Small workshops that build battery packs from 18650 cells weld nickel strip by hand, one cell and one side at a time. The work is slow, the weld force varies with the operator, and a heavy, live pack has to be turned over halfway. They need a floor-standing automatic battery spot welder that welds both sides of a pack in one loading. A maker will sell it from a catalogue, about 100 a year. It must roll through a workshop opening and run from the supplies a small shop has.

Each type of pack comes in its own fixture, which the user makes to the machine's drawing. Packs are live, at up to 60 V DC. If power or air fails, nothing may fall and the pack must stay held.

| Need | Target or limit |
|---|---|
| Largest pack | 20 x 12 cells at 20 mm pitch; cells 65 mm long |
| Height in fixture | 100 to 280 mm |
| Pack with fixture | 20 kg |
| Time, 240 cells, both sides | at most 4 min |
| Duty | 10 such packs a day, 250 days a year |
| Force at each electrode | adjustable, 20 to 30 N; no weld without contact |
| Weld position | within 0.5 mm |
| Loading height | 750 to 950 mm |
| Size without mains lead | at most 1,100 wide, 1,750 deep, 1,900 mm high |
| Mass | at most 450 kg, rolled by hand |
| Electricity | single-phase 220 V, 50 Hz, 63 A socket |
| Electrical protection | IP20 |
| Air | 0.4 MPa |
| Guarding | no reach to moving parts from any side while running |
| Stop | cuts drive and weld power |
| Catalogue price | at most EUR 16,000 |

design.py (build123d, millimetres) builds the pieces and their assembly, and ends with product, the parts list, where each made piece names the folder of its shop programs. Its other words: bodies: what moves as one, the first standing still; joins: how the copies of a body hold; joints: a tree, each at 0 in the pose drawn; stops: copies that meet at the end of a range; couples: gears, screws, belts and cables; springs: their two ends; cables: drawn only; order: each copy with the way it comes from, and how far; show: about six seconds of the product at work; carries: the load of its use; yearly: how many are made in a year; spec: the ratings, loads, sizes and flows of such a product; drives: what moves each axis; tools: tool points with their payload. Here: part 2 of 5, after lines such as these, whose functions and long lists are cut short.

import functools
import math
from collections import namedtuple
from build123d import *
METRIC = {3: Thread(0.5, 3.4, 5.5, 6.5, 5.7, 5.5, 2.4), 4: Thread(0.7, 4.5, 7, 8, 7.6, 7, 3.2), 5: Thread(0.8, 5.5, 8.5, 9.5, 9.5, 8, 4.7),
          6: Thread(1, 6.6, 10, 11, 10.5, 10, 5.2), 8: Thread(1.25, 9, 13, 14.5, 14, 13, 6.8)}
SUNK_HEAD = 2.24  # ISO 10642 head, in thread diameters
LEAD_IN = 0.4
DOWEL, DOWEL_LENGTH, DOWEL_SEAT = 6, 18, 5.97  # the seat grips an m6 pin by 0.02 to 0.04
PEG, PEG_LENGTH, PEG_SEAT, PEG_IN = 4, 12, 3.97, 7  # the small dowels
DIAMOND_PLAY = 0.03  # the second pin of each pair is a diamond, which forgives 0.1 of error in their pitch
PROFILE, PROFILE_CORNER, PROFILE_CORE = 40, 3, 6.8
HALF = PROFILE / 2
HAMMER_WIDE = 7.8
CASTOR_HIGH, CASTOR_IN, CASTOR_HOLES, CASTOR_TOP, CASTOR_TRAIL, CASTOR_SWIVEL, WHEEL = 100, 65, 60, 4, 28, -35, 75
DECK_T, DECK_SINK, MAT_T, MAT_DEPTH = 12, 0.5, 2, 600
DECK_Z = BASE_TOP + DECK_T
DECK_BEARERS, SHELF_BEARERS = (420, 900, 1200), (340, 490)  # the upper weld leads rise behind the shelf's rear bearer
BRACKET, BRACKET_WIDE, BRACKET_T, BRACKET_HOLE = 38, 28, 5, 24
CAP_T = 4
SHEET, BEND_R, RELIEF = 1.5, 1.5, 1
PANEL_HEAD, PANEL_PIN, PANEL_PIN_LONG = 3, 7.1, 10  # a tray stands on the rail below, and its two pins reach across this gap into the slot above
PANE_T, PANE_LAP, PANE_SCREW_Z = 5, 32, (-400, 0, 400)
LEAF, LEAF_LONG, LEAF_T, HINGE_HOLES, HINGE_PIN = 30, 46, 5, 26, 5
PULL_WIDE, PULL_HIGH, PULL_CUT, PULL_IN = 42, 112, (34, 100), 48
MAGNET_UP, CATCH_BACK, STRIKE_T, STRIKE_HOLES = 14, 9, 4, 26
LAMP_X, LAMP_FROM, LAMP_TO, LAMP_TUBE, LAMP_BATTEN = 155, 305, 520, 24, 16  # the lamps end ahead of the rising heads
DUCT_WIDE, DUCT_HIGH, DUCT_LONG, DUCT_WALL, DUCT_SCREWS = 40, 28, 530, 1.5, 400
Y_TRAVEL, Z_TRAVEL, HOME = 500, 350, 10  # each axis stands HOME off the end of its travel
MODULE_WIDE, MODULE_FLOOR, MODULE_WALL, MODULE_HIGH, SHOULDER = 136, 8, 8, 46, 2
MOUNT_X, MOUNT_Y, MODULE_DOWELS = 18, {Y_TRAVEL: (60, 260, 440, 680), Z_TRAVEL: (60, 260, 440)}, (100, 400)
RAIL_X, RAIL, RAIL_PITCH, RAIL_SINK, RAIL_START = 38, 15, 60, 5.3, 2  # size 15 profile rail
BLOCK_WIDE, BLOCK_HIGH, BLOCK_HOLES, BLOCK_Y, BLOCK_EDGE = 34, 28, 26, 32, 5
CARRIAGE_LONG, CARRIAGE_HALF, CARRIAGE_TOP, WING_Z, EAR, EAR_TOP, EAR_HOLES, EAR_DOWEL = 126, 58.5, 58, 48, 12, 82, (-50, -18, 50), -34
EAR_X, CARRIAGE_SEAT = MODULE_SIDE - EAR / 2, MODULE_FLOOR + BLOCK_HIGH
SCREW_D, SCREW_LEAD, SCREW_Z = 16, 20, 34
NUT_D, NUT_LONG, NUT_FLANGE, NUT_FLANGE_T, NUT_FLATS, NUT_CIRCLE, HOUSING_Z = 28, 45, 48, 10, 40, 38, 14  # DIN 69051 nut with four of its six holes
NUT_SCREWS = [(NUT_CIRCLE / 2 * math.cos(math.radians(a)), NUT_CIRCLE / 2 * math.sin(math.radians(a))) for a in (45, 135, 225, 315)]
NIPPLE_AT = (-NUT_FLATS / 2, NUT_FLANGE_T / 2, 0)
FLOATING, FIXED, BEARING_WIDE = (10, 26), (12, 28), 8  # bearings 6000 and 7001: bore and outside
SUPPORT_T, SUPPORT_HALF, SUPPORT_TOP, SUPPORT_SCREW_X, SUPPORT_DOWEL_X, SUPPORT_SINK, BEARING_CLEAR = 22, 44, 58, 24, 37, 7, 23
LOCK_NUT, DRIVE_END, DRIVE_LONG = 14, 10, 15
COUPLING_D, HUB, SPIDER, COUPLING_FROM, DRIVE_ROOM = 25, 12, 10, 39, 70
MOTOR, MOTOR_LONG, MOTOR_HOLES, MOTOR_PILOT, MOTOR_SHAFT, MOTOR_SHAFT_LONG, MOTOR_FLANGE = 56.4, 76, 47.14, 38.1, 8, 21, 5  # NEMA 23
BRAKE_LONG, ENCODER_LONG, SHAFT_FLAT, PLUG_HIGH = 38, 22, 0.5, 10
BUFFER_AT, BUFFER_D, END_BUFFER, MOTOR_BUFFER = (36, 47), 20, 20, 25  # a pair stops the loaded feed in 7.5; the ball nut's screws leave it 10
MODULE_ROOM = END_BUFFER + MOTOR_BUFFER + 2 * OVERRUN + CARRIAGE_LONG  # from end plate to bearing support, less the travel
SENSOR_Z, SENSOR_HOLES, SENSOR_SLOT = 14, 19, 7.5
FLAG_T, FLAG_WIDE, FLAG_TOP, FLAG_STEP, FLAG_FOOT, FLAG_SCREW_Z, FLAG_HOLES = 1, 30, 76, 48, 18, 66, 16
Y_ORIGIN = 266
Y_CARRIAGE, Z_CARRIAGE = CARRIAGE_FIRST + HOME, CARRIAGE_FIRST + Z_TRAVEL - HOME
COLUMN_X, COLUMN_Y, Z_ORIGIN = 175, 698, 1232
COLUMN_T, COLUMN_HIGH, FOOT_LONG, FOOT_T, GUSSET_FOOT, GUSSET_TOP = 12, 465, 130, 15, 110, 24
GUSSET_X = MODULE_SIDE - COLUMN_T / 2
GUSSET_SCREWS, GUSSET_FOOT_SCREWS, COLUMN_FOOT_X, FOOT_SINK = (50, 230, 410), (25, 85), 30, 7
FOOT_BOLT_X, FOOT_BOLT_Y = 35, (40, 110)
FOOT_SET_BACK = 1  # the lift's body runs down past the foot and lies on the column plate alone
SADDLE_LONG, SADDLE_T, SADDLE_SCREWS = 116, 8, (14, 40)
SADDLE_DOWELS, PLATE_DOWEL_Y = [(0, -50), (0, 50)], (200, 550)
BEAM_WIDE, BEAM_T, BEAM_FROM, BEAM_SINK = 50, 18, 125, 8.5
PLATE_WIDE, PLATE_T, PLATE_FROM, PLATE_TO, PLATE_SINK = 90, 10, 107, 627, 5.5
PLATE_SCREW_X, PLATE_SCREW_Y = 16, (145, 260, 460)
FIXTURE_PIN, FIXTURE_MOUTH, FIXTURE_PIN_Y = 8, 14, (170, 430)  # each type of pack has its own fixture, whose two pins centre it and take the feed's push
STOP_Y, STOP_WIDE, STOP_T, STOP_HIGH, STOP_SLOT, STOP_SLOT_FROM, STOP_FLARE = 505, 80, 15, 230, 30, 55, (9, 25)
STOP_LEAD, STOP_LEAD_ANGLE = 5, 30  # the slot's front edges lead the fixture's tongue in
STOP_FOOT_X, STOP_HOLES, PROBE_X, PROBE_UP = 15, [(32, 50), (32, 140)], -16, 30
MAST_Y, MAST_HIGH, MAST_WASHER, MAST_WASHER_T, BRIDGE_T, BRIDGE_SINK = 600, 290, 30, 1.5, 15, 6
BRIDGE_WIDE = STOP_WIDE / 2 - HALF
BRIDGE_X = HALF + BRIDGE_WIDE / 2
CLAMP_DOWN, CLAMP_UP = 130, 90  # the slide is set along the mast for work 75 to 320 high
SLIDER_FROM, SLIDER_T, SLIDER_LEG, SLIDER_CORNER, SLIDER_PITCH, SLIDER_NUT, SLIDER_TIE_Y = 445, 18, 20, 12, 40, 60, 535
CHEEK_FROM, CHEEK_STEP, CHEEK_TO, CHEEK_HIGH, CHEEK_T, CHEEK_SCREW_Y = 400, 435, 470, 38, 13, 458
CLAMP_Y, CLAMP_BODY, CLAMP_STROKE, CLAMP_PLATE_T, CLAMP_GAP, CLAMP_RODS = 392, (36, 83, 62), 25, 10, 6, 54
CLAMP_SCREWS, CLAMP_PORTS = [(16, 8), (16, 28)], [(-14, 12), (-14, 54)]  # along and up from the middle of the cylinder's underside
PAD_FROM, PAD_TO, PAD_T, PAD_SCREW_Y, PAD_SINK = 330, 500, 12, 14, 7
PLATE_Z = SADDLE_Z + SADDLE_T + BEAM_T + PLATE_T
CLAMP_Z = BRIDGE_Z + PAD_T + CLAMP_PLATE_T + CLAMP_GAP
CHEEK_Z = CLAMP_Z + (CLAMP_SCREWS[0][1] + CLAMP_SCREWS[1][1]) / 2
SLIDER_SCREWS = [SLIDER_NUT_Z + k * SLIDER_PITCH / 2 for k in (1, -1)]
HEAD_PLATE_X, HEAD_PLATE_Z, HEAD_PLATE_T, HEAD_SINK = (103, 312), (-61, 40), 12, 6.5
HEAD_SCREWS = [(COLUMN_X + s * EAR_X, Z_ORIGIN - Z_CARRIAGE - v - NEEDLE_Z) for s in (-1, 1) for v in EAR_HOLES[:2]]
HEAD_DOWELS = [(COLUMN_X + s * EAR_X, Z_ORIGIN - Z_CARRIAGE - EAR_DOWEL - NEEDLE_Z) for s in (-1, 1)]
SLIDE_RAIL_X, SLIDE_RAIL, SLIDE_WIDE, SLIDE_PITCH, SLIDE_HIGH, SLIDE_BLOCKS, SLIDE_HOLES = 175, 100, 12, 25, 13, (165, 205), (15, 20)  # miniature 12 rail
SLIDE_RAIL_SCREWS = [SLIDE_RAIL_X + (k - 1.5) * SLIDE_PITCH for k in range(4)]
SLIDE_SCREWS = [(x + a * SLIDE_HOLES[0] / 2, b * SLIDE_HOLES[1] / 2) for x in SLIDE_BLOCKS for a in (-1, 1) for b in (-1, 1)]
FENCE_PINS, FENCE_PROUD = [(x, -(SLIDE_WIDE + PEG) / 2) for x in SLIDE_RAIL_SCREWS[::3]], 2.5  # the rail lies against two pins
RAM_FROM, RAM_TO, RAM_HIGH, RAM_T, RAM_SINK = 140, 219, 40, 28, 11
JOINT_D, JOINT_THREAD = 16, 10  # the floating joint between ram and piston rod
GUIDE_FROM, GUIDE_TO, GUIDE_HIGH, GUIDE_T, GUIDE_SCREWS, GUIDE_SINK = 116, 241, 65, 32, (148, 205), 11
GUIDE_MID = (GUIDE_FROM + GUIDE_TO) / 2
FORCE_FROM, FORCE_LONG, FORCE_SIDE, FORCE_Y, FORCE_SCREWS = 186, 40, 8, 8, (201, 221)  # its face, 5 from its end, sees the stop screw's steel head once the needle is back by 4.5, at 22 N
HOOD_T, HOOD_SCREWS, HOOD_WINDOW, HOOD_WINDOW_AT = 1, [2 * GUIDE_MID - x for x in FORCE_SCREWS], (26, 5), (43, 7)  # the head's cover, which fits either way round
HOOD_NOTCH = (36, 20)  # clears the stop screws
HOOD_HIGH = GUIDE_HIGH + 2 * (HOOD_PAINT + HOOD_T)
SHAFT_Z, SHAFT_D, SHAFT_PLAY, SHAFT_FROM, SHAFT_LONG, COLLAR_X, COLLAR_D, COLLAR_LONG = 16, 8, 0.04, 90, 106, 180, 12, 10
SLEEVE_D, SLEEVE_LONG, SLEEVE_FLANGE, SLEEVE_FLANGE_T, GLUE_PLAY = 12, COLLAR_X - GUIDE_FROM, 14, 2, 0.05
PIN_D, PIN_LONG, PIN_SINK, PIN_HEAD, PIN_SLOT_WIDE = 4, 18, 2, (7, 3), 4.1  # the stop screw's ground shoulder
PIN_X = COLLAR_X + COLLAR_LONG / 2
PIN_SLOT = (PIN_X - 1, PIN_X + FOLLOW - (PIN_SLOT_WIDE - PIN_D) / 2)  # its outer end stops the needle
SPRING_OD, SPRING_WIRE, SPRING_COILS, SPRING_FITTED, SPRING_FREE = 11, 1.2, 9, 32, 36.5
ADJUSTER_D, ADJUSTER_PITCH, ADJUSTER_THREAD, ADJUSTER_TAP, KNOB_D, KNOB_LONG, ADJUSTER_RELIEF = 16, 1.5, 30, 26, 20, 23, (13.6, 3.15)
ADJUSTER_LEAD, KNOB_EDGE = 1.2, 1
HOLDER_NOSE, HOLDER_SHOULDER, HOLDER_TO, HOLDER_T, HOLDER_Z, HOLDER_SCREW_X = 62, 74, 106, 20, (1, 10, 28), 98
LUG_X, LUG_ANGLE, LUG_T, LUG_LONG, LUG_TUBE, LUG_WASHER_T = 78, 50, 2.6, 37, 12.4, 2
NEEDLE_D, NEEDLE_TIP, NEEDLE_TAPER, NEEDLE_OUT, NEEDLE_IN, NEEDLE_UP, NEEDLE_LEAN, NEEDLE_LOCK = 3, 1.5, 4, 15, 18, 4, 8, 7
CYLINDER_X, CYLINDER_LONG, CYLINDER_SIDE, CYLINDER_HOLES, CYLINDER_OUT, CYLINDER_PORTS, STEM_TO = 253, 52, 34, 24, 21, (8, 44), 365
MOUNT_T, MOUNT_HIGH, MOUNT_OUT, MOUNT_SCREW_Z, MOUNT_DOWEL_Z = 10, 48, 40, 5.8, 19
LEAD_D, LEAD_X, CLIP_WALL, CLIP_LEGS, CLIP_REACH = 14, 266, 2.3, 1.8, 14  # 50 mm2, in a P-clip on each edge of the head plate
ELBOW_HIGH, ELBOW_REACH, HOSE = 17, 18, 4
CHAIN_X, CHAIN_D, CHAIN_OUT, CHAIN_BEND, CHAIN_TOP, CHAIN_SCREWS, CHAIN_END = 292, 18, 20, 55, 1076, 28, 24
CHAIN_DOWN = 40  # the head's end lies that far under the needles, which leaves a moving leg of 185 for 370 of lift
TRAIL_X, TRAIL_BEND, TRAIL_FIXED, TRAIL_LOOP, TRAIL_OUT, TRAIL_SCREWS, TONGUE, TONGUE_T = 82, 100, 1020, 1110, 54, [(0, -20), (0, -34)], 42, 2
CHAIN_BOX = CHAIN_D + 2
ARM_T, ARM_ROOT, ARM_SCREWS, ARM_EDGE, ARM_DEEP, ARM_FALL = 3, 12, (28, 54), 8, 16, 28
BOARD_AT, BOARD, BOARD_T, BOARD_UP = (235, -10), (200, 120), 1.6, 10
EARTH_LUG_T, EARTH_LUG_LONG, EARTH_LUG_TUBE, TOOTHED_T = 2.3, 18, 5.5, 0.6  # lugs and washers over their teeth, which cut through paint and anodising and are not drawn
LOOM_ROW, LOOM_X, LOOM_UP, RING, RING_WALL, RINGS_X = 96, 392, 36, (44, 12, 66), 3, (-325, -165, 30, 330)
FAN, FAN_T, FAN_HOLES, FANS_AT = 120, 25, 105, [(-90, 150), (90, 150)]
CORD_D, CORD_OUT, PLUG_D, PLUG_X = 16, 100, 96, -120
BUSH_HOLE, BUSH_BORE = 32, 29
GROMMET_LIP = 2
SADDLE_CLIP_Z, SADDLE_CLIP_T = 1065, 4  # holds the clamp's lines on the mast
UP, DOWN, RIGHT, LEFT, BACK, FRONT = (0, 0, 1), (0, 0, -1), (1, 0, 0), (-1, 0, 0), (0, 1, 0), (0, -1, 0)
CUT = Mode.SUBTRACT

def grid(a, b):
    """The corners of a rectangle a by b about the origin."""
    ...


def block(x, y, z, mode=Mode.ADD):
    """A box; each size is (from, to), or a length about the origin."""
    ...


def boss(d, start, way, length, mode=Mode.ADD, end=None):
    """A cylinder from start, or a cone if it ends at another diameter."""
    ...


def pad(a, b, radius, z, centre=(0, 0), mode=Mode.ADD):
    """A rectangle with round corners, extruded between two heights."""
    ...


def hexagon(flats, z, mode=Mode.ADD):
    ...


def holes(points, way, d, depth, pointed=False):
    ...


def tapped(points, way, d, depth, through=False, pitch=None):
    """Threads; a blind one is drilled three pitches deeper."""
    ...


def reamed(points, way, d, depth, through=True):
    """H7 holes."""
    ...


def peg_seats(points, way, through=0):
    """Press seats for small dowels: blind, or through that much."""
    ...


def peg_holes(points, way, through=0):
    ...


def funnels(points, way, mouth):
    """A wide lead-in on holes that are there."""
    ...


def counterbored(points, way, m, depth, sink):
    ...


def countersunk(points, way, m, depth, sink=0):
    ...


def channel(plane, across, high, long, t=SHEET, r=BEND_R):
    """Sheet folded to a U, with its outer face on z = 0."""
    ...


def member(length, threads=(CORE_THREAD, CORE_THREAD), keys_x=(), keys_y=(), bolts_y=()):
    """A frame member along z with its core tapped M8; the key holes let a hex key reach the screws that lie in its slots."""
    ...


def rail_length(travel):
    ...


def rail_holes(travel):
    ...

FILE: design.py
def make_sensor_flag():
    with BuildPart() as flag:
        with BuildSketch(Plane.XZ):
            with BuildLine():
                FilletPolyline((FLAG_T / 2, FLAG_TOP), (FLAG_T / 2, FLAG_STEP), (SENSOR_SLOT, FLAG_STEP), (SENSOR_SLOT, FLAG_FOOT), radius=1.5 * FLAG_T)
            trace(line_width=FLAG_T)
        extrude(amount=FLAG_WIDE / 2, both=True)
        holes([(0, k * FLAG_HOLES / 2, FLAG_SCREW_Z) for k in (-1, 1)], RIGHT, METRIC[3].clear, FLAG_T)
    return flag.part


# ---------------------------------------------------------------- columns

def make_column_plate():
    origin = Z_ORIGIN - DECK_Z - FOOT_T
    with BuildPart() as plate:
        block(MODULE_WIDE, (0, COLUMN_T), (0, COLUMN_HIGH))
        reamed([(0, 0, origin - y) for y in MODULE_DOWELS], BACK, DOWEL_SEAT, COLUMN_T)
        for s in (-1, 1):
            holes([(s * MOUNT_X, 0, origin - y) for y in MOUNT_Y[Z_TRAVEL]], BACK, METRIC[6].clear, COLUMN_T)
            counterbored([(s * GUSSET_X, 0, z) for z in GUSSET_SCREWS], BACK, 5, COLUMN_T, COLUMN_T / 2)
            tapped([(s * COLUMN_FOOT_X, COLUMN_T / 2, 0)], UP, 6, 14)
    return plate.part


def make_column_gusset():
    with BuildPart() as gusset:
        with BuildSketch(Plane.YZ):
            Polygon((0, 0), (GUSSET_FOOT, 0), (GUSSET_FOOT, GUSSET_TOP), (GUSSET_TOP, COLUMN_HIGH), (0, COLUMN_HIGH), align=None)
        extrude(amount=COLUMN_T / 2, both=True)
        tapped([(0, 0, z) for z in GUSSET_SCREWS], BACK, 5, 12)
        tapped([(0, y, 0) for y in GUSSET_FOOT_SCREWS], UP, 6, 14)
    return gusset.part


FOOT_FRONT_SCREWS = [(s * COLUMN_FOOT_X, COLUMN_T / 2) for s in (-1, 1)]
FOOT_SCREWS = FOOT_FRONT_SCREWS + [(s * GUSSET_X, COLUMN_T + y) for s in (-1, 1) for y in GUSSET_FOOT_SCREWS]


def make_column_foot():
    with BuildPart() as foot:
        block(MODULE_WIDE + 8, (FOOT_SET_BACK, FOOT_LONG), (0, FOOT_T))
        counterbored(FOOT_SCREWS, UP, 6, FOOT_T, FOOT_SINK)
        with Locations(FOOT_FRONT_SCREWS):  # these two counterbores run out through the front edge
            block(METRIC[6].sink, (-COLUMN_T / 2, 0), (0, FOOT_SINK), CUT)
        holes([(s * FOOT_BOLT_X, y) for s in (-1, 1) for y in FOOT_BOLT_Y], UP, METRIC[8].clear, FOOT_T)
        reamed([(0, y) for y in FOOT_BOLT_Y], UP, DOWEL, FOOT_T)
    return foot.part


# ---------------------------------------------------------------- pack carrier and clamp

def make_saddle():
    with BuildPart() as saddle:
        pad(MODULE_WIDE, SADDLE_LONG, 3, (0, SADDLE_T))
        holes(grid(2 * EAR_X, 2 * EAR_HOLES[-1]), UP, METRIC[6].clear, SADDLE_T)
        countersunk(grid(2 * SADDLE_SCREWS[0], 2 * SADDLE_SCREWS[1]), UP, 6, SADDLE_T)
        peg_holes([(s * EAR_X, EAR_DOWEL) for s in (-1, 1)] + SADDLE_DOWELS, UP, SADDLE_T)
    return saddle.part


def on_carrier(x, y, z=0):
    """A place given along the machine, measured from the feed carriage's middle."""
    return (x, y - Y_ORIGIN - Y_CARRIAGE, z)


def span(start, end):
    return (on_carrier(0, start)[1], on_carrier(0, end)[1])


STOP_FEET = [on_carrier(s * STOP_FOOT_X, STOP_Y + STOP_T / 2) for s in (-1, 1)]


def make_carrier_beam():
    with BuildPart() as beam:
        block(BEAM_WIDE, span(BEAM_FROM, PLATE_TO), (0, BEAM_T))
        tapped(grid(2 * SADDLE_SCREWS[0], 2 * SADDLE_SCREWS[1]), UP, 6, BEAM_T, through=True)
        tapped([on_carrier(s * PLATE_SCREW_X, y, BEAM_T) for s in (-1, 1) for y in PLATE_SCREW_Y], DOWN, 4, 10)
        counterbored(STOP_FEET, UP, 6, BEAM_T, BEAM_SINK)
        counterbored([on_carrier(0, MAST_Y)], UP, 8, BEAM_T, BEAM_SINK)
        peg_seats(SADDLE_DOWELS + [on_carrier(0, y) for y in PLATE_DOWEL_Y], UP, BEAM_T)
    return beam.part


def make_pack_plate():
    with BuildPart() as plate:  # laminate, because the pack is live
        pad(PLATE_WIDE, PLATE_TO - PLATE_FROM, 3, (0, PLATE_T), (0, sum(span(PLATE_FROM, PLATE_TO)) / 2))
        counterbored([on_carrier(s * PLATE_SCREW_X, y, PLATE_T) for s in (-1, 1) for y in PLATE_SCREW_Y], DOWN, 4, PLATE_T, PLATE_SINK)
        holes([(x, y, PLATE_T) for x, y, _ in STOP_FEET], DOWN, METRIC[6].clear, PLATE_T)
        holes([on_carrier(0, MAST_Y, PLATE_T)], DOWN, METRIC[8].clear, PLATE_T)
        reamed([on_carrier(0, y, PLATE_T) for y in FIXTURE_PIN_Y], DOWN, FIXTURE_PIN, PLATE_T)
        funnels([on_carrier(0, y, PLATE_T) for y in FIXTURE_PIN_Y], DOWN, FIXTURE_MOUTH)
        peg_holes([on_carrier(0, y) for y in PLATE_DOWEL_Y], UP)
    return plate.part


def make_back_stop():
    wide, high = STOP_FLARE
    with BuildPart() as stop:
        with BuildSketch(Plane.XZ):
            Rectangle(STOP_WIDE, STOP_HIGH, align=(Align.CENTER, Align.MIN))
            with Locations((0, STOP_SLOT_FROM + STOP_HIGH / 2)):  # takes the tongue of the pack's fixture, and above it the clamp's slide
                SlotOverall(STOP_HIGH, STOP_SLOT, rotation=90, mode=CUT)
            Polygon((-STOP_SLOT / 2, STOP_HIGH - high), (STOP_SLOT / 2, STOP_HIGH - high), (STOP_SLOT / 2 + wide, STOP_HIGH), (-STOP_SLOT / 2 - wide, STOP_HIGH), align=None, mode=CUT)
        extrude(amount=STOP_T / 2, both=True)
        with BuildSketch(Plane.XZ.offset(STOP_T / 2)), Locations((0, STOP_SLOT_FROM + STOP_HIGH / 2)):
            SlotOverall(STOP_HIGH + 2 * STOP_LEAD, STOP_SLOT + 2 * STOP_LEAD, rotation=90)
        extrude(amount=-STOP_T, taper=STOP_LEAD_ANGLE, mode=CUT)
        tapped([(PROBE_X, STOP_T / 2, PROBE_UP)], FRONT, 12, STOP_T, through=True, pitch=1)
        tapped([(x, STOP_T / 2, z) for x, z in STOP_HOLES], FRONT, 6, STOP_T, through=True)  # for a fixture's side guide
        tapped([(s * STOP_FOOT_X, 0, 0) for s in (-1, 1)], UP, 6, 13)
        tapped([(s * BRIDGE_X, 0, STOP_HIGH) for s in (-1, 1)], DOWN, 5, 13)
    return stop.part


def make_mast():
    return member(MAST_HIGH)


def make_bridge():
    """One on each side ties a prong of the back stop to the mast; the clamp's slide passes between them."""
    with BuildPart() as bridge:  # from the mast's axis
        block(BRIDGE_WIDE, (STOP_Y - MAST_Y, HALF), (0, BRIDGE_T))
        counterbored([(0, STOP_Y + STOP_T / 2 - MAST_Y, BRIDGE_T)], DOWN, 5, BRIDGE_T, BRIDGE_SINK)
        holes([(BRIDGE_WIDE / 2, 0, BRIDGE_T / 2)], LEFT, METRIC[6].clear, BRIDGE_WIDE)
    return bridge.part


def make_clamp_slide():
    """Its leg is screwed to the mast's front slot; a hex key reaches both screws in the gap behind the back stop."""
    front, knee, low, top = SLIDER_FROM - MAST_Y, -HALF - SLIDER_LEG, PLATE_Z + CLAMP_DOWN - CHEEK_Z, CHEEK_HIGH / 2
    with BuildPart() as slide:  # from the mast's axis, at the height of the arms' middle
        with BuildSketch(Plane.YZ) as side:
            Polygon((front, top), (front, -top), (knee, -top), (knee, low), (-HALF, low), (-HALF, top), align=None)
            fillet(side.vertices().sort_by_distance((knee, -top, 0))[0], SLIDER_CORNER)
        extrude(amount=SLIDER_T / 2, both=True)
        tapped([(SLIDER_T / 2, CHEEK_SCREW_Y - MAST_Y, CLAMP_Z + z - CHEEK_Z) for _, z in CLAMP_SCREWS], LEFT, 5, SLIDER_T, through=True)
        holes([(SLIDER_T / 2, SLIDER_TIE_Y - MAST_Y, 0)], LEFT, METRIC[4].clear, SLIDER_T)  # a cable tie through it holds the lines
        holes([(0, -HALF, z - CHEEK_Z) for z in SLIDER_SCREWS], FRONT, METRIC[6].clear, SLIDER_LEG)
    return slide.part


CHEEK_OUT = CLAMP_BODY[0] / 2 + CHEEK_T


def make_clamp_arm():
    with BuildPart() as arm:  # from the cylinder's axis; the left one is the right one turned over
        block((SLIDER_T / 2, CHEEK_OUT), (CHEEK_FROM - CLAMP_Y, CHEEK_TO - CLAMP_Y), CHEEK_HIGH)
        block(CLAMP_BODY[0], (0, CHEEK_STEP - CLAMP_Y), CHEEK_HIGH, CUT)
        for y, z in CLAMP_SCREWS:
            holes([(CHEEK_OUT, along, CLAMP_Z + z - CHEEK_Z) for along in (y, CHEEK_SCREW_Y - CLAMP_Y)], LEFT, METRIC[5].clear, CHEEK_OUT - SLIDER_T / 2)
    return arm.part


def chain_arm_web(foot):
    """From its root on the mast, falling to the right, and down to that height."""
    top, inner, outer = ARM_SCREWS[1] + ARM_EDGE, TRAIL_X - CHAIN_BOX / 2, TRAIL_X + CHAIN_BOX / 2
    fall = ARM_FALL * (inner - ARM_ROOT) / (outer - ARM_ROOT)
    return [(-ARM_ROOT, top), (-ARM_ROOT, ARM_SCREWS[0] - ARM_EDGE), (ARM_ROOT, ARM_SCREWS[0] - ARM_EDGE), (ARM_ROOT, top - ARM_DEEP),
            (inner, top - ARM_DEEP - fall), (inner, foot), (outer, foot), (outer, top - ARM_FALL), (ARM_ROOT, top)]


def make_chain_arm():
    with BuildPart() as arm:  # from the mast's back, at the height of the chain's seat
        with BuildSketch(Plane.XZ):
            Polygon(*chain_arm_web(ARM_T), align=None)
        extrude(amount=ARM_T, dir=BACK)
        with BuildSketch(Plane.YZ.offset(TRAIL_X)):
            with BuildLine():
                FilletPolyline((ARM_T / 2, 2 * ARM_T), (ARM_T / 2, -ARM_T / 2), (TRAIL_OUT + CHAIN_END / 2, -ARM_T / 2), radius=1.5 * ARM_T)
            trace(line_width=ARM_T)
        extrude(amount=CHAIN_BOX / 2, both=True)
        holes([(0, 0, z) for z in ARM_SCREWS], BACK, METRIC[5].clear, ARM_T)
        tapped([(TRAIL_X, TRAIL_OUT + y) for _, y in TRAIL_SCREWS], DOWN, 4, ARM_T, through=True)
    return arm.part


def make_clamp_pad():
    with BuildPart() as shoe:
        pad(STOP_WIDE, PAD_TO - PAD_FROM, 3, (0, PAD_T), (0, (PAD_FROM + PAD_TO) / 2 - CLAMP_Y))
        counterbored([(0, k * PAD_SCREW_Y) for k in (-1, 1)], UP, 5, PAD_T, PAD_SINK)
    return shoe.part


# ---------------------------------------------------------------- weld heads, each piece about its column's middle

def out(x):
    return x - COLUMN_X


MOUNT_DOWELS = [(CYLINDER_X - MOUNT_T / 2, k * MOUNT_DOWEL_Z) for k in (-1, 1)]


def head_plate(hand):
    face = lambda points, y=0: [(hand * out(x), y, z) for x, z in points]
    with BuildPart() as plate:
        block(tuple(hand * out(x) for x in HEAD_PLATE_X), (0, HEAD_PLATE_T), HEAD_PLATE_Z)
        fillet(plate.edges().filter_by(Axis.Y), 4)
        counterbored(face(HEAD_SCREWS), BACK, 6, HEAD_PLATE_T, HEAD_SINK)
        tapped(face((x, 0) for x in SLIDE_RAIL_SCREWS), BACK, 3, 8)
        peg_holes(face(HEAD_DOWELS), BACK, HEAD_PLATE_T)
        peg_seats(face(MOUNT_DOWELS + FENCE_PINS), BACK, HEAD_PLATE_T)
        for z, way in zip(HEAD_PLATE_Z, (UP, DOWN)):
            tapped(face([(LEAD_X - CLIP_REACH, z)], HEAD_PLATE_T / 2), way, 5, 10)
        counterbored(face(((CYLINDER_X - MOUNT_T / 2, k * MOUNT_SCREW_Z) for k in (-1, 1)), HEAD_PLATE_T), FRONT, 5, HEAD_PLATE_T, HEAD_PLATE_T / 2)
        tapped(face(((CHAIN_X + k * CHAIN_SCREWS / 2, -CHAIN_DOWN) for k in (-1, 1)), HEAD_PLATE_T), FRONT, 4, HEAD_PLATE_T, through=True)
    return plate.part


def make_right_head_plate():
    return head_plate(1)


def make_left_head_plate():
    return head_plate(-1)


def make_cylinder_mount():
    with BuildPart() as mount:  # about the cylinder's axis
        block((-MOUNT_T, 0), (CYLINDER_OUT - MOUNT_OUT, CYLINDER_OUT), MOUNT_HIGH)
        holes([(0, 0, 0)], LEFT, 11, MOUNT_T)
        tapped([(0, y, z) for y, z in grid(CYLINDER_HOLES, CYLINDER_HOLES)], LEFT, 4, MOUNT_T, through=True)
        tapped([(-MOUNT_T / 2, CYLINDER_OUT, k * MOUNT_SCREW_Z) for k in (-1, 1)], FRONT, 5, 11.5)
        peg_holes([(x - CYLINDER_X, CYLINDER_OUT, z) for x, z in MOUNT_DOWELS], FRONT)
    return mount.part


def make_ram():
    with BuildPart() as ram:
        block((out(RAM_FROM), out(RAM_TO)), (0, RAM_T), RAM_HIGH)
        counterbored([(out(x), 0, z) for x, z in SLIDE_SCREWS], BACK, 3, RAM_T, RAM_SINK)
        tapped([(out(x), 0, 0) for x in GUIDE_SCREWS], BACK, 5, 11)
        tapped([(out(RAM_TO), RAM_T + SLIDE_HIGH - CYLINDER_OUT, 0)], LEFT, 6, 13)
    return ram.part


def make_guide_block():
    """The insulating block in which the two needle shafts slide."""
    with BuildPart() as guide:
        block((out(GUIDE_FROM), out(GUIDE_TO)), GUIDE_T, GUIDE_HIGH)
        counterbored([(out(x), -GUIDE_T / 2, 0) for x in GUIDE_SCREWS], BACK, 5, GUIDE_T, GUIDE_SINK)
        for s in (-1, 1):
            holes([(out(GUIDE_TO), 0, s * SHAFT_Z)], LEFT, ADJUSTER_D - ADJUSTER_PITCH, GUIDE_TO - COLLAR_X + SLEEVE_FLANGE_T)
            tapped([(out(GUIDE_TO), 0, s * SHAFT_Z)], LEFT, ADJUSTER_D, ADJUSTER_TAP, pitch=ADJUSTER_PITCH)
            reamed([(out(GUIDE_FROM), 0, s * SHAFT_Z)], RIGHT, SLEEVE_D, SLEEVE_LONG - SLEEVE_FLANGE_T)
            tapped([(out(x), FORCE_Y, s * GUIDE_HIGH / 2) for x in (*HOOD_SCREWS, *FORCE_SCREWS)], (0, 0, -s), 3, 8)
            with BuildSketch(Plane.XY.offset(s * GUIDE_HIGH / 2)):  # the shaft's stop screw runs here
                with Locations((out(sum(PIN_SLOT) / 2), 0)):
                    SlotCenterToCenter(PIN_SLOT[1] - PIN_SLOT[0], PIN_SLOT_WIDE)
            extrude(amount=-s * (GUIDE_HIGH / 2 - SHAFT_Z), mode=CUT)
    return guide.part


def make_head_cover():
    high = GUIDE_T + 2 * HOOD_T
    with BuildPart() as cover:  # face down, its top toward -y
        channel(Plane.YZ, HOOD_HIGH, high, GUIDE_TO - GUIDE_FROM, HOOD_T, HOOD_T)
        block(HOOD_NOTCH[0], 2 * GUIDE_HIGH, (high - HOOD_NOTCH[1], high), CUT)
        with BuildSketch(), Locations((HOOD_WINDOW_AT[0], -HOOD_WINDOW_AT[1])):
            SlotOverall(*HOOD_WINDOW)
        extrude(amount=HOOD_T, mode=CUT)
        for s in (-1, 1):
            holes([(x - GUIDE_MID, s * HOOD_HIGH / 2, high - GUIDE_T / 2 + FORCE_Y) for x in (*HOOD_SCREWS, *FORCE_SCREWS)], (0, -s, 0), METRIC[3].clear, HOOD_T)
    return cover.part


def turned(outline):
    with BuildSketch(Plane.XZ) as half:
        Polygon((0, outline[0][1]), *outline, (0, outline[-1][1]), align=None)
    revolve(half.sketch, Axis.Z)


def make_needle_sleeve():  # its flange is the collar's stop
    r, neck = (SLEEVE_D - GLUE_PLAY) / 2, SLEEVE_LONG - SLEEVE_FLANGE_T
    with BuildPart() as sleeve:
        turned([(r - LEAD_IN, 0), (r, LEAD_IN), (r, neck), (SLEEVE_FLANGE / 2, neck), (SLEEVE_FLANGE / 2, SLEEVE_LONG)])
        Hole(SHAFT_D / 2)
    return sleeve.part


def make_needle_shaft():
    with BuildPart() as shaft:
        boss(SHAFT_D - SHAFT_PLAY, (0, 0, 0), UP, SHAFT_LONG)
        chamfer(shaft.edges().filter_by(GeomType.CIRCLE), LEAD_IN)
        tapped([(SHAFT_D / 2, 0, HOLDER_SCREW_X - SHAFT_FROM)], LEFT, 4, SHAFT_D, through=True)
        holes([(SHAFT_D / 2, 0, PIN_X - SHAFT_FROM)], LEFT, PIN_D, PIN_SINK, pointed=True)
        tapped([(SHAFT_D / 2, 0, PIN_X - SHAFT_FROM)], LEFT, 3, SHAFT_D, through=True)
    return shaft.part


def make_spring_collar():
    with BuildPart() as collar:
        boss(COLLAR_D, (0, 0, 0), UP, COLLAR_LONG)
        Hole(SHAFT_D / 2)
        holes([(COLLAR_D / 2, 0, COLLAR_LONG / 2)], LEFT, PIN_D, COLLAR_D)
    return collar.part


def make_force_adjuster():
    r, neck, end = ADJUSTER_D / 2, ADJUSTER_THREAD - ADJUSTER_RELIEF[1], ADJUSTER_THREAD + KNOB_LONG
    with BuildPart() as adjuster:
        turned([(r - ADJUSTER_LEAD, 0), (r, ADJUSTER_LEAD), (r, neck), (ADJUSTER_RELIEF[0] / 2, neck), (ADJUSTER_RELIEF[0] / 2, ADJUSTER_THREAD),
                (KNOB_D / 2 - KNOB_EDGE, ADJUSTER_THREAD), (KNOB_D / 2, ADJUSTER_THREAD + KNOB_EDGE), (KNOB_D / 2, end - KNOB_EDGE), (KNOB_D / 2 - KNOB_EDGE, end)])
    return adjuster.part


NEEDLE_WAY = Vector(math.cos(math.radians(NEEDLE_LEAN)), 0, math.sin(math.radians(NEEDLE_LEAN)))
NEEDLE_MOUTH = Vector(0, 0, NEEDLE_UP)


def make_needle_holder():
    low, nose, high = HOLDER_Z
    end = HOLDER_TO - HOLDER_NOSE
    with BuildPart() as holder:  # from its nose
        with BuildSketch(Plane.XZ):
            Polygon((0, low), (end, low), (end, high), (HOLDER_SHOULDER - HOLDER_NOSE, high), (0, nose), align=None)
        extrude(amount=HOLDER_T / 2, both=True)
        holes([(HOLDER_SCREW_X - HOLDER_NOSE, 0, high)], DOWN, METRIC[4].clear, high - low)
        reamed([(end, 0, SHAFT_Z)], LEFT, SHAFT_D, HOLDER_TO - SHAFT_FROM, through=False)
        reamed([NEEDLE_MOUTH - NEEDLE_WAY * LEAD_IN], NEEDLE_WAY, NEEDLE_D, NEEDLE_IN + LEAD_IN, through=False)
        tapped([(LUG_X - HOLDER_NOSE, -HOLDER_T / 2, SHAFT_Z)], BACK, 8, HOLDER_T, through=True)
        tapped([NEEDLE_MOUTH + NEEDLE_WAY * NEEDLE_LOCK - (0, HOLDER_T / 2, 0)], BACK, 4, HOLDER_T, through=True)
    return holder.part


def make_needle_spring():  # the room that its coils take
    with BuildPart() as spring:
        boss(SPRING_OD, (0, 0, 0), UP, SPRING_FITTED)
        boss(SPRING_OD - 2 * SPRING_WIRE, (0, 0, 0), UP, SPRING_FITTED, CUT)
    return spring.part


# ---------------------------------------------------------------- bought: parts of the heads

def make_needle():
    r = (NEEDLE_D - SHAFT_PLAY) / 2
    with BuildPart() as needle:
        turned([(NEEDLE_TIP / 2, 0), (r, NEEDLE_TAPER), (r, NEEDLE_OUT + NEEDLE_IN)])
    return needle.part


def make_stop_screw():
    r, top = (PIN_D - 0.02) / 2, PIN_LONG + PIN_HEAD[1]
    with BuildPart() as screw:  # from its shoulder
        turned([*shank(3, SHAFT_D - PIN_SINK - 0.5), (1.5, 0), (r, 0), (r, PIN_LONG), (PIN_HEAD[0] / 2, PIN_LONG), (PIN_HEAD[0] / 2, top)])
        hexagon(2.5, (top - 2, top), CUT)
    return screw.part


def make_force_sensor():
    with BuildPart() as sensor:
        block((0, FORCE_LONG), FORCE_SIDE, FORCE_SIDE)
        holes([(x - FORCE_FROM, 0, FORCE_SIDE / 2) for x in FORCE_SCREWS], DOWN, 3.2, FORCE_SIDE)
    return sensor.part


def make_floating_joint():  # its stud floats on a ball as sold
    long = GUIDE_TO - RAM_TO
    with BuildPart() as joint:  # from the ram's face
        turned([*shank(6, JOINT_THREAD), (3, 5), (JOINT_D / 2, 5), (JOINT_D / 2, long - 6)])
        for z in ((0, 3.2), (long - 6, long)):
            hexagon(METRIC[6].flats, z)
        holes([(0, 0, long)], DOWN, 6, JOINT_THREAD + 1)
    return joint.part


def make_lead_clip():  # band and liner as one
    r = LEAD_D / 2 + CLIP_WALL
    with BuildPart() as clip:  # the lead runs along y
        boss(2 * r, (0, -HEAD_PLATE_T / 2, r), BACK, HEAD_PLATE_T)
        block((0, CLIP_REACH + 6), HEAD_PLATE_T, (0, CLIP_LEGS))
        holes([(0, -HEAD_PLATE_T / 2, r)], BACK, LEAD_D, HEAD_PLATE_T)
        holes([(CLIP_REACH, 0)], UP, 5.3, CLIP_LEGS)
    return clip.part


# ---------------------------------------------------------------- bought: fasteners

def shank(d, length):
    return [(0.4 * d, -length), (d / 2, 0.1 * d - length)]


def make_cap_screw(d, length):
    r = METRIC[d].cap / 2
    with BuildPart() as screw:
        turned([*shank(d, length), (d / 2, 0), (r, 0), (r, 0.9 * d), (0.9 * r, d)])
        hexagon({3: 2.5, 4: 3, 5: 4, 6: 5, 8: 6}[d], (0.45 * d, d), CUT)
    return screw.part


SMALL_KEY = {3: 2, 4: 2.5, 5: 3, 6: 4, 8: 5}


def make_button_screw(d, length):
    r, high = METRIC[d].button / 2, 0.55 * d
    with BuildPart() as screw:
        turned([*shank(d, length), (d / 2, 0), (r, 0), (r, 0.15 * high), (0.85 * r, 0.55 * high), (0.46 * r, high)])
        hexagon(SMALL_KEY[d], (0.4 * high, high), CUT)
    return screw.part


def make_panel_screw():
    with BuildPart() as screw:  # from the face of its captive washer
        with Locations((0, 0, TOOTHED_T)):
            add(make_button_screw(5, 12))
        boss(10, (0, 0, 0), UP, TOOTHED_T)
    return screw.part


def make_sunk_screw(d, length):
    r = SUNK_HEAD * d / 2
    with BuildPart() as screw:
        turned([*shank(d, length), (d / 2, d / 2 - r), (r, 0)])
        hexagon(SMALL_KEY[d], (-0.44 * d, 0), CUT)
    return screw.part


def make_set_screw(d, length):
    with BuildPart() as screw:
        turned([*shank(d, length), (d / 2, 0)])
        hexagon(d / 2, (-3, 0), CUT)
    return screw.part


def make_nut_m5():
    with BuildPart() as nut:
        hexagon(METRIC[5].flats, (0, METRIC[5].nut))
        Hole(2.5)
    return nut.part


def ring(bore, outside, long):
    with BuildPart() as sleeve:
        boss(outside, (0, 0, 0), UP, long)
        Hole(bore / 2)
    return sleeve.part


def slot_nut_body(long):
    with BuildSketch(Plane.YZ) as section:
        Polygon((-9.5, 0), (-9.5, -2.5), (-7, -5), (7, -5), (9.5, -2.5), (9.5, 0), align=None)
    extrude(section.sketch, long / 2, both=True)


SLIDER_NUT_HOLES = [(k * SLIDER_PITCH / 2, 0, 2.2) for k in (-1, 1)]


def make_sliding_nut():
    with BuildPart() as nut:  # its shoulders on z = 0, the slot along x
        slot_nut_body(SLIDER_NUT)
        block(SLIDER_NUT, HAMMER_WIDE, (0, 2.2))
        holes(SLIDER_NUT_HOLES, DOWN, 6, 7.2)
    return nut.part

def hammer_nut(d):  # the spring leaf that keeps it where it is put is not drawn
    with BuildPart() as nut:  # its shoulders on z = 0, the slot along x
        slot_nut_body(HAMMER_WIDE)
        for across, high, mode in ((19, -5, Mode.INTERSECT), (HAMMER_WIDE, 2.2, Mode.ADD)):
            with BuildSketch() as plan:
                Rectangle(HAMMER_WIDE, across)
                fillet([v for v in plan.vertices() if v.X * v.Y > 0], 3.5)  # two round corners let it turn a quarter
            extrude(amount=high, mode=mode)
        Hole(d / 2)
    return nut.part


def make_hammer_nut_m5():
    return hammer_nut(5)


def make_hammer_nut_m6():
    return hammer_nut(6)


def dowel(d, length, head=0):
    """With a head it is a diamond pin: relieved along x to two lands of a sixth of its diameter."""
    with BuildPart() as pin:
        boss(d, (0, 0, 0), UP, length)
        chamfer(pin.edges().filter_by(GeomType.CIRCLE), d / 10)
        if head:
            with BuildSketch(Plane.XY.offset(length)):
                Circle(d)
                with BuildSketch(mode=CUT):
                    Polygon((0.37 * d, 0), (0, 0.64 * d), (-0.37 * d, 0), (0, -0.64 * d), align=None)
                    Circle((d - DIAMOND_PLAY) / 2, mode=Mode.INTERSECT)
            extrude(amount=-head, mode=CUT)
    return pin.part


def make_dowel():
    return dowel(DOWEL, DOWEL_LENGTH)


def make_diamond_pin():
    return dowel(DOWEL, DOWEL_LENGTH, DOWEL_LENGTH / 2)


def make_small_dowel():
    return dowel(PEG, PEG_LENGTH)


def make_small_diamond_pin():
    return dowel(PEG, PEG_LENGTH, PEG_LENGTH - PEG_IN)


def make_panel_pin():
    return ring(5, PANEL_PIN, PANEL_PIN_LONG)


def make_mast_washer():
    return ring(8.4, MAST_WASHER, MAST_WASHER_T)


def make_case_screw():
    with BuildPart() as head:  # the head that shows on a bought unit
        turned([(4, 0), (4, 1.4), (2.6, 2.8)])
        for a, b in ((4.4, 1), (1, 4.4)):
            block(a, b, (1.2, 2.8), CUT)
    return head.part


def thin_nut(d, flats, high):
    with BuildPart() as nut:
        hexagon(flats, (0, high))
        Hole(d / 2)
    return nut.part


def make_adjuster_nut():
    return thin_nut(ADJUSTER_D, 19, 2.8)


def make_standoff():
    with BuildPart() as post:
        hexagon(5.5, (0, BOARD_UP))
        boss(3, (0, 0, 0), DOWN, 6)
        boss(3, (0, 0, BOARD_UP), DOWN, 7.5, CUT)
    return post.part


# ---------------------------------------------------------------- bought: cabinet fittings

def make_post_cap():
    with BuildPart() as cap:
        pad(PROFILE, PROFILE, PROFILE_CORNER, (0, CAP_T))
        chamfer(cap.edges().group_by(Axis.Z)[-1], 1)
        turned([(PROFILE_CORE / 2 - LEAD_IN, -10), (PROFILE_CORE / 2 + 0.06, -9), (PROFILE_CORE / 2 + 0.06, 0)])  # a peg with barbed ribs
    return cap.part


def make_corner_bracket():
    with BuildPart() as bracket:  # legs along x and z
        with BuildSketch(Plane.XZ):
            Polygon((0, 0), (BRACKET, 0), (BRACKET, BRACKET_T), (BRACKET_T, BRACKET), (0, BRACKET), align=None)
        extrude(amount=BRACKET_WIDE / 2, both=True)
        block((BRACKET_T, BRACKET), BRACKET_WIDE - 6, (BRACKET_T, BRACKET), CUT)
        holes([(BRACKET_HOLE, 0, 0)], UP, METRIC[6].clear, BRACKET_T)
        holes([(0, 0, BRACKET_HOLE)], RIGHT, METRIC[6].clear, BRACKET_T)
    return bracket.part


AXLE = (CASTOR_TRAIL, WHEEL / 2 - CASTOR_HIGH)


def make_castor_top():
    with BuildPart() as top:
        pad(80, 80, 8, (-CASTOR_TOP, 0))
        boss(60, (0, 0, 0), DOWN, 12)
        holes(grid(CASTOR_HOLES, CASTOR_HOLES), DOWN, METRIC[8].clear, CASTOR_TOP)
    return top.part


def make_castor_fork():
    x, z = AXLE
    with BuildPart() as fork:
        with BuildSketch(Plane.XZ):
            Polygon((-24, -14), (x - 10, z - 10), (x + 10, z - 10), (x + 6, z + 16), (26, -14), align=None)
        extrude(amount=28, both=True)
        block(200, 48, (-18, -CASTOR_HIGH), CUT)
        boss(62, (0, 0, -12), DOWN, 6)
        boss(10, (x, -32, z), BACK, 64)
        block((x - 32, x + 32), (28, 30.5), (z - 7, z + 7))  # the side brake's rocker, with a tread at each end
        for s in (-1, 1):
            block((x + s * 14, x + s * 32), (28, 44), (z + 4.5, z + 7))
    return fork.part


def make_castor_wheel():
    with BuildPart() as wheel:
        boss(WHEEL, (AXLE[0], -22.5, AXLE[1]), BACK, 45)
        fillet(wheel.edges().filter_by(GeomType.CIRCLE), 5)
        boss(22, (AXLE[0], -24, AXLE[1]), BACK, 48)
        boss(10, (AXLE[0], -24, AXLE[1]), BACK, 48, CUT)
    return wheel.part


def hinge_leaf(side, knuckles):
    """A die-cast leaf, lying open on z = 0 with its pin along y."""
    step = LEAF_LONG / 5
    with BuildPart() as leaf:
        pad(LEAF - LEAF_T - 0.3, LEAF_LONG, 2, (0, LEAF_T), (side * (LEAF + LEAF_T + 0.3) / 2, 0))
        for k in knuckles:
            y = k * step - LEAF_LONG / 2
            block((0, side * 2 * LEAF_T), (y + 0.05, y + step - 0.05), (0, LEAF_T))
            boss(2 * LEAF_T, (0, y + 0.05, LEAF_T), BACK, step - 0.1)
        if side < 0:
            boss(HINGE_PIN, (0, -LEAF_LONG / 2, LEAF_T), BACK, LEAF_LONG)
        else:
            boss(HINGE_PIN + 0.1, (0, -LEAF_LONG / 2, LEAF_T), BACK, LEAF_LONG, CUT)
        countersunk([(side * HALF, k * HINGE_HOLES / 2, LEAF_T) for k in (-1, 1)], DOWN, 5, LEAF_T)
    return leaf.part


def make_hinge_frame_leaf():
    return hinge_leaf(-1, (0, 2, 4))


def make_hinge_door_leaf():
    return hinge_leaf(1, (1, 3))


def catch(reach):
    """A magnet that sits on a profile's slot, which runs along x; its poles face +y."""
    with BuildPart() as housing:
        pad(42, 16, 2, (0, 6), (0, -1))
        block(20, (-CATCH_BACK, reach), (6, 2 * MAGNET_UP - 6))
        for s in (-1, 1):
            block((s * 12, s * 20), 8, (-2, 0))  # keys in the slot
        counterbored([(0, 0, 2 * MAGNET_UP - 6)], DOWN, 5, 2 * MAGNET_UP - 6, 2 * MAGNET_UP - 12)
    return housing.part


def make_side_catch():
    return catch(HALF - PANE_T - STRIKE_T)


def make_front_catch():
    return catch(HALF - SHEET)


def make_strike_plate():
    with BuildPart() as strike:
        pad(14, 38, 2, (0, STRIKE_T))
        holes([(0, k * STRIKE_HOLES / 2) for k in (-1, 1)], UP, 4, STRIKE_T)
    return strike.part


def make_pull_housing():
    a, b = PULL_CUT[0] - 0.2, PULL_CUT[1] - 0.2
    with BuildPart() as pull:
        pad(PULL_WIDE, PULL_HIGH, 2, (0, 3))
        block(PULL_WIDE, b - 3, (1.5, 3), CUT)
        pad(a, b, 1, (-16, 0))
        block(a - 3, b - 3, (-14.5, 3), CUT)
        with BuildSketch(Plane.XZ):  # barbs that snap behind the door's skin
            for s in (-1, 1):
                Polygon(*[(s * a / 2, -SHEET - 5), (s * (a / 2 + 0.6), -SHEET), (s * a / 2, -SHEET)][::s], align=None)
        extrude(amount=10, both=True)
    return pull.part


def make_pull_liner():
    a, b = PULL_CUT[0] - 3.2, PULL_CUT[1] - 3.2
    with BuildPart() as liner:
        block(PULL_WIDE, b, (1.5, 3))
        block(a, b, (-14.5, 1.5))
        block(a - 2, b, (-13.5, 1.5), CUT)
        block((1 - a / 2, a / 2 - 8), b, (1.5, 3), CUT)  # leaves a lip for the fingers
    return liner.part


def make_cable_duct():
    with BuildPart() as duct:
        block(DUCT_LONG, DUCT_WIDE, (0, DUCT_HIGH))
        block(DUCT_LONG, DUCT_WIDE - 2 * DUCT_WALL, (DUCT_WALL, DUCT_HIGH), CUT)
        with Locations((0, 0, DUCT_HIGH / 2)), GridLocations(12.5, 1, 41, 1):
            Box(6, DUCT_WIDE, 12, mode=CUT)
        holes([(k * DUCT_SCREWS / 2, 0) for k in (-1, 1)], UP, METRIC[5].clear, DUCT_WALL)
    return duct.part


def make_duct_lid():
    with BuildPart() as lid:
        block(DUCT_LONG, DUCT_WIDE + 2, (DUCT_HIGH - 4, DUCT_HIGH + DUCT_WALL))
        block(DUCT_LONG, DUCT_WIDE, (0, DUCT_HIGH), CUT)
    return lid.part


def make_loom_ring():
    wide, long, high = RING
    with BuildPart() as holder:  # the loom runs along x, and is laid in through the slit
        block(long, wide + 2 * RING_WALL, (0, high + RING_WALL))
        fillet(holder.edges().filter_by(Axis.X).group_by(Axis.Z)[-1], 5)
        block(long, wide, (RING_WALL, high), CUT)
        block(long, 11, (high, high + RING_WALL), CUT)
        holes([(0, 0)], UP, METRIC[5].clear, RING_WALL)
    return holder.part


def make_cable_saddle():
    with BuildPart() as saddle:  # the lines run along y under its strap
        pad(26, 24, 2, (0, SADDLE_CLIP_T), (0, -3))
        block(25, (-13, -8), (0, SADDLE_CLIP_T + HOSE + 1.5))
        block(22, (-13, -8), (SADDLE_CLIP_T, SADDLE_CLIP_T + HOSE), CUT)
        countersunk([(0, 0, SADDLE_CLIP_T)], DOWN, 5, SADDLE_CLIP_T)
    return saddle.part


def grommet(hole, bore, wall):
    r, lip = hole / 2, GROMMET_LIP
    with BuildPart() as sleeve:
        turned([(r + lip, -wall - 2), (r + lip, -wall), (r, -wall), (r, 0), (r + lip, 0), (r + lip, 2)])
        Hole(bore / 2)
    return sleeve.part


def make_grommet():
    return grommet(14, 10, SHEET)


def make_deck_grommet():
    return grommet(BUSH_HOLE, BUSH_BORE, DECK_T)


def make_mains_gland():
    with BuildPart() as gland:
        turned([(12.5, -10), (12.5, 12), (15, 12), (15, 24), (11, 30)])
        hexagon(30, (0, 7))
        Hole(CORD_D / 2)
    return gland.part


def make_mains_gland_nut():
    return thin_nut(25, 32, 6)


def make_mains_plug():
    with BuildPart() as plug:  # IEC 60309, 63 A, from its cord grip
        turned([(14, 0), (22, 10), (22, 35), (36, 70), (36, 150), (PLUG_D / 2, 150), (PLUG_D / 2, 170), (35, 170), (35, 235)])
        boss(62, (0, 0, 235), DOWN, 60, CUT)
        with PolarLocations(18, 3):
            boss(8, (0, 0, 175), UP, 56)
    return plug.part


def make_fan_frame():
    with BuildPart() as frame:
        pad(FAN, FAN, 6, (0, FAN_T))
        Hole(FAN / 2 - 2.2)
        block(FAN, 5, (0, 3))
        block(5, FAN, (0, 3))
        boss(42, (0, 0, 0), UP, 4)
        holes(grid(FAN_HOLES, FAN_HOLES), UP, 4, FAN_T)
    return frame.part


def make_fan_rotor():
    with BuildPart() as rotor:
        boss(42, (0, 0, 4), UP, FAN_T - 5)
        with Locations((0, 0, 14)), PolarLocations(36, 7):
            Box(38, 22, 1.2, rotation=(45, 0, 0))
    return rotor.part


def make_lamp_batten():
    long = LAMP_TO - LAMP_FROM
    with BuildPart() as batten:  # hangs from z = 0
        block(LAMP_TUBE, (0, long), (-LAMP_BATTEN, 0))
        for y in (0, long - 8):
            block(LAMP_TUBE, (y, y + 8), (-LAMP_BATTEN - LAMP_TUBE / 2, 0))
            boss(LAMP_TUBE, (0, y, -LAMP_BATTEN - LAMP_TUBE / 2), BACK, 8)
        boss(LAMP_TUBE - 2, (0, 4, -LAMP_BATTEN - LAMP_TUBE / 2), BACK, long - 8, CUT)
        for y in SHELF_BEARERS:
            pad(2 * LAMP_TUBE + 8, 16, 3, (-SHEET, 0), (0, y - LAMP_FROM))
            holes([(k * (LAMP_TUBE - 4), y - LAMP_FROM) for k in (-1, 1)], DOWN, METRIC[5].clear, SHEET)
    return batten.part


def make_lamp_tube():
    with BuildPart() as tube:
        boss(LAMP_TUBE - 2, (0, 4, -LAMP_BATTEN - LAMP_TUBE / 2), BACK, LAMP_TO - LAMP_FROM - 8)
    return tube.part


# ---------------------------------------------------------------- bought: drive parts, along y

def rail_section(wide, high, waist, play=0.0):
    side = [(wide / 2 + play, -play), (wide / 2 + play, 0.45 * high), (waist / 2 + play, 0.58 * high), (waist / 2 + play, 0.68 * high), (wide / 2 + play, 0.8 * high), (wide / 2 + play, high + play)]
    with BuildSketch(Plane.XZ) as section:
        Polygon(*side, *[(-x, z) for x, z in reversed(side)], align=None)
    return section.sketch


def module_rail(travel):
    with BuildPart() as rail:
        extrude(rail_section(RAIL, RAIL, 11), rail_length(travel), dir=BACK)
        with Locations(*[(0, y - RAIL_START, RAIL) for y in rail_holes(travel)]):
            CounterBoreHole(2.25, 3.75, RAIL_SINK)
    return rail.part


def make_feed_rail():
    return module_rail(Y_TRAVEL)


def make_lift_rail():
    return module_rail(Z_TRAVEL)


def make_rail_block():
    with BuildPart() as runner:
        block(BLOCK_WIDE, 39.4, (4.3, BLOCK_HIGH))
        block(BLOCK_WIDE - 1, 61.4, (4.3, BLOCK_HIGH - 1.2))  # end caps with wipers
        extrude(rail_section(RAIL, RAIL, 11, 0.05), 31, both=True, mode=CUT)
        holes([(x, y, BLOCK_HIGH) for x, y in grid(BLOCK_HOLES, BLOCK_HOLES)], DOWN, 4, 5)
    return runner.part


def make_slide_rail():
    with BuildPart() as rail:
        extrude(rail_section(SLIDE_WIDE, 8, 10), SLIDE_RAIL / 2, both=True)
        with Locations(*[(0, x - SLIDE_RAIL_X, 8) for x in SLIDE_RAIL_SCREWS]):
            CounterBoreHole(1.75, 3, 4.5)
    return rail.part


def make_slide_block():
    with BuildPart() as runner:
        block(27, 21.7, (3, SLIDE_HIGH))
        block(26, 34.7, (3, SLIDE_HIGH - 0.5))
        extrude(rail_section(SLIDE_WIDE, 8, 10, 0.05), 18, both=True, mode=CUT)
        holes([(x, y, SLIDE_HIGH) for y, x in grid(*SLIDE_HOLES)], DOWN, 3, 3.5)
    return runner.part


def ball_screw(travel):
    """From the floating bearing's shoulder; the ball thread is drawn at its major diameter."""
    shoulder = travel + MODULE_ROOM + SUPPORT_T - 2 * BEARING_WIDE
    drive = shoulder + 2 * BEARING_WIDE + LOCK_NUT
    with BuildPart() as screw:
        boss(FLOATING[0] + 0.005, (0, 0, 0), FRONT, BEARING_WIDE)  # k5
        boss(SCREW_D, (0, 0, 0), BACK, shoulder)
        boss(FIXED[0], (0, shoulder, 0), BACK, drive - shoulder)
        boss(DRIVE_END, (0, drive, 0), BACK, DRIVE_LONG)
        ends = screw.edges().filter_by(GeomType.CIRCLE).sort_by(Axis.Y)
        chamfer([ends[0], ends[-1]], LEAD_IN)
        block(DRIVE_END, (drive + 2, drive + DRIVE_LONG), (DRIVE_END / 2 - SHAFT_FLAT, DRIVE_END), CUT)
    return screw.part


def make_feed_screw():
    return ball_screw(Y_TRAVEL)


def make_lift_screw():
    return ball_screw(Z_TRAVEL)


def make_ball_nut():
    with BuildPart() as nut:
        boss(NUT_FLANGE, (0, 0, 0), BACK, NUT_FLANGE_T)
        block(NUT_FLATS, 2 * NUT_FLANGE_T, NUT_FLANGE + 2, Mode.INTERSECT)
        boss(NUT_D - 0.02, (0, 0, 0), FRONT, NUT_LONG)
        holes([(0, NUT_FLANGE_T, 0)], FRONT, SCREW_D, NUT_FLANGE_T + NUT_LONG)
        holes([(x, 0, z) for x, z in NUT_SCREWS], BACK, METRIC[5].clear, NUT_FLANGE_T)
        holes([NIPPLE_AT], RIGHT, 6, 7)
    return nut.part


def make_grease_nipple():
    with BuildPart() as nipple:
        turned([*shank(6, 5.5), (3, 3), (2.4, 5.5), (3.25, 7), (3.25, 8), (2, 10.5)])
        hexagon(7, (0, 3))
    return nipple.part


def make_floating_inner_ring():
    with BuildPart() as inner:
        add(ring(FLOATING[0], 16.4, BEARING_WIDE))
        with Locations((0, 0, BEARING_WIDE / 2)):
            Torus(9, 2.38)
    return inner.part


def make_floating_outer_ring():
    with BuildPart() as outer:
        add(ring(16.5, FLOATING[1], BEARING_WIDE))
        with Locations((0, 0, BEARING_WIDE / 2)):
            Torus(9, 2.4, mode=CUT)
    return outer.part


def make_fixed_inner_ring():  # the balls that carry the thrust lie in the outer ring
    return ring(FIXED[0], 17.1, BEARING_WIDE)


def make_fixed_outer_ring():
    return ring(17.2, FIXED[1], BEARING_WIDE)


def make_bearing_nut():
    with BuildPart() as nut:
        boss(16.5, (0, 0, 0), UP, LOCK_NUT)
        hexagon(17, (LOCK_NUT - 6, LOCK_NUT))
        Hole(FIXED[0] / 2)
    return nut.part


def jaws(y, turn, mode=Mode.ADD):
    with BuildSketch(Plane.XZ.offset(-y)) as claws:
        Circle(COUPLING_D / 2)
        Circle(6, mode=CUT)
        Rectangle(COUPLING_D + 2, 6, rotation=turn, mode=Mode.INTERSECT)
    extrude(claws.sketch, SPIDER - 1, dir=BACK, mode=mode)


def coupling_hub(bore, y, claws_y, turn):
    with BuildPart() as hub:
        boss(COUPLING_D, (0, y, 0), BACK, HUB)
        jaws(claws_y, turn)
        holes([(0, y, 0)], BACK, bore, HUB)
        holes([(0, y + HUB / 2, 0)], UP, 4, COUPLING_D / 2)
    return hub.part


def make_screw_hub():
    return coupling_hub(DRIVE_END, 0, HUB, 0)


def make_motor_hub():
    return coupling_hub(MOTOR_SHAFT, HUB + SPIDER, HUB + 1, 90)


def make_coupling_spider():
    with BuildPart() as spider:
        boss(COUPLING_D - 0.5, (0, HUB, 0), BACK, SPIDER)
        jaws(HUB, 0, CUT)
        jaws(HUB + 1, 90, CUT)
    return spider.part


def motor_case(long, plug_y):
    """A length of NEMA 23 case with its corners relieved for the screws, and a keyed socket on top."""
    block(MOTOR, (0, long), MOTOR)
    for x, z in grid(MOTOR, MOTOR):
        block((x - 9, x + 9), (0, long), (z - 9, z + 9), CUT)
    block(16, (plug_y - 6, plug_y + 6), (MOTOR / 2, MOTOR / 2 + PLUG_HIGH))
    block(4, (plug_y + 6, plug_y + 7.5), (MOTOR / 2, MOTOR / 2 + PLUG_HIGH))


def make_motor_stator():
    with BuildPart() as stator:
        motor_case(MOTOR_LONG, MOTOR_LONG - 12)
        block(MOTOR, (0, MOTOR_FLANGE), MOTOR)
        boss(MOTOR_PILOT - 0.04, (0, 0, 0), FRONT, 1.6)
        holes([(x, 0, z) for x, z in grid(MOTOR_HOLES, MOTOR_HOLES)], BACK, 5, MOTOR_FLANGE)
        holes([(0, -2, 0)], BACK, MOTOR_SHAFT + 0.1, MOTOR_LONG)
        holes([(0, 12, 0)], BACK, 35.2, MOTOR_LONG - 24)
    return stator.part


def make_motor_rotor():
    with BuildPart() as rotor:
        boss(MOTOR_SHAFT, (0, -MOTOR_SHAFT_LONG, 0), BACK, MOTOR_SHAFT_LONG + MOTOR_LONG - 3)
        boss(35, (0, 12.1, 0), BACK, MOTOR_LONG - 24.2)
        block(MOTOR_SHAFT, (-MOTOR_SHAFT_LONG, -5), (MOTOR_SHAFT / 2 - SHAFT_FLAT, MOTOR_SHAFT), CUT)
    return rotor.part


def make_motor_brake():
    with BuildPart() as brake:
        motor_case(BRAKE_LONG, BRAKE_LONG / 2)
    return brake.part


def make_motor_encoder():
    with BuildPart() as encoder:
        motor_case(ENCODER_LONG, ENCODER_LONG / 2)
    return encoder.part


def buffer(high):
    with BuildPart() as stop:
        turned([(2, -8), (2, 0), (BUFFER_D / 2, 0), (BUFFER_D / 2, high - 1), (BUFFER_D / 2 - 1, high)])
    return stop.part


def make_short_buffer():
    return buffer(END_BUFFER)


def make_long_buffer():
    return buffer(MOTOR_BUFFER)


def make_slot_sensor():
    with BuildPart() as sensor:  # on a wall at x = 0, its fork upward
        block((0, 3), 26, (-8, 4))
        block((0, 2 * SENSOR_SLOT), 10, (-8, 12))
        block((SENSOR_SLOT - 2.5, SENSOR_SLOT + 2.5), 10, (2, 12), CUT)
        holes([(0, k * SENSOR_HOLES / 2, 0) for k in (-1, 1)], RIGHT, METRIC[3].clear, 3)
    return sensor.part


def make_fixture_sensor():
    with BuildPart() as sensor:
        turned([(6, 0), (6, 32), (5, 32), (5, 38)])
    return sensor.part


def make_sensor_nut():
    return thin_nut(12, 15, 2.5)


# ---------------------------------------------------------------- bought: pneumatics

def reed_groove(start, way, long):
    boss(4, start, way, long, CUT)
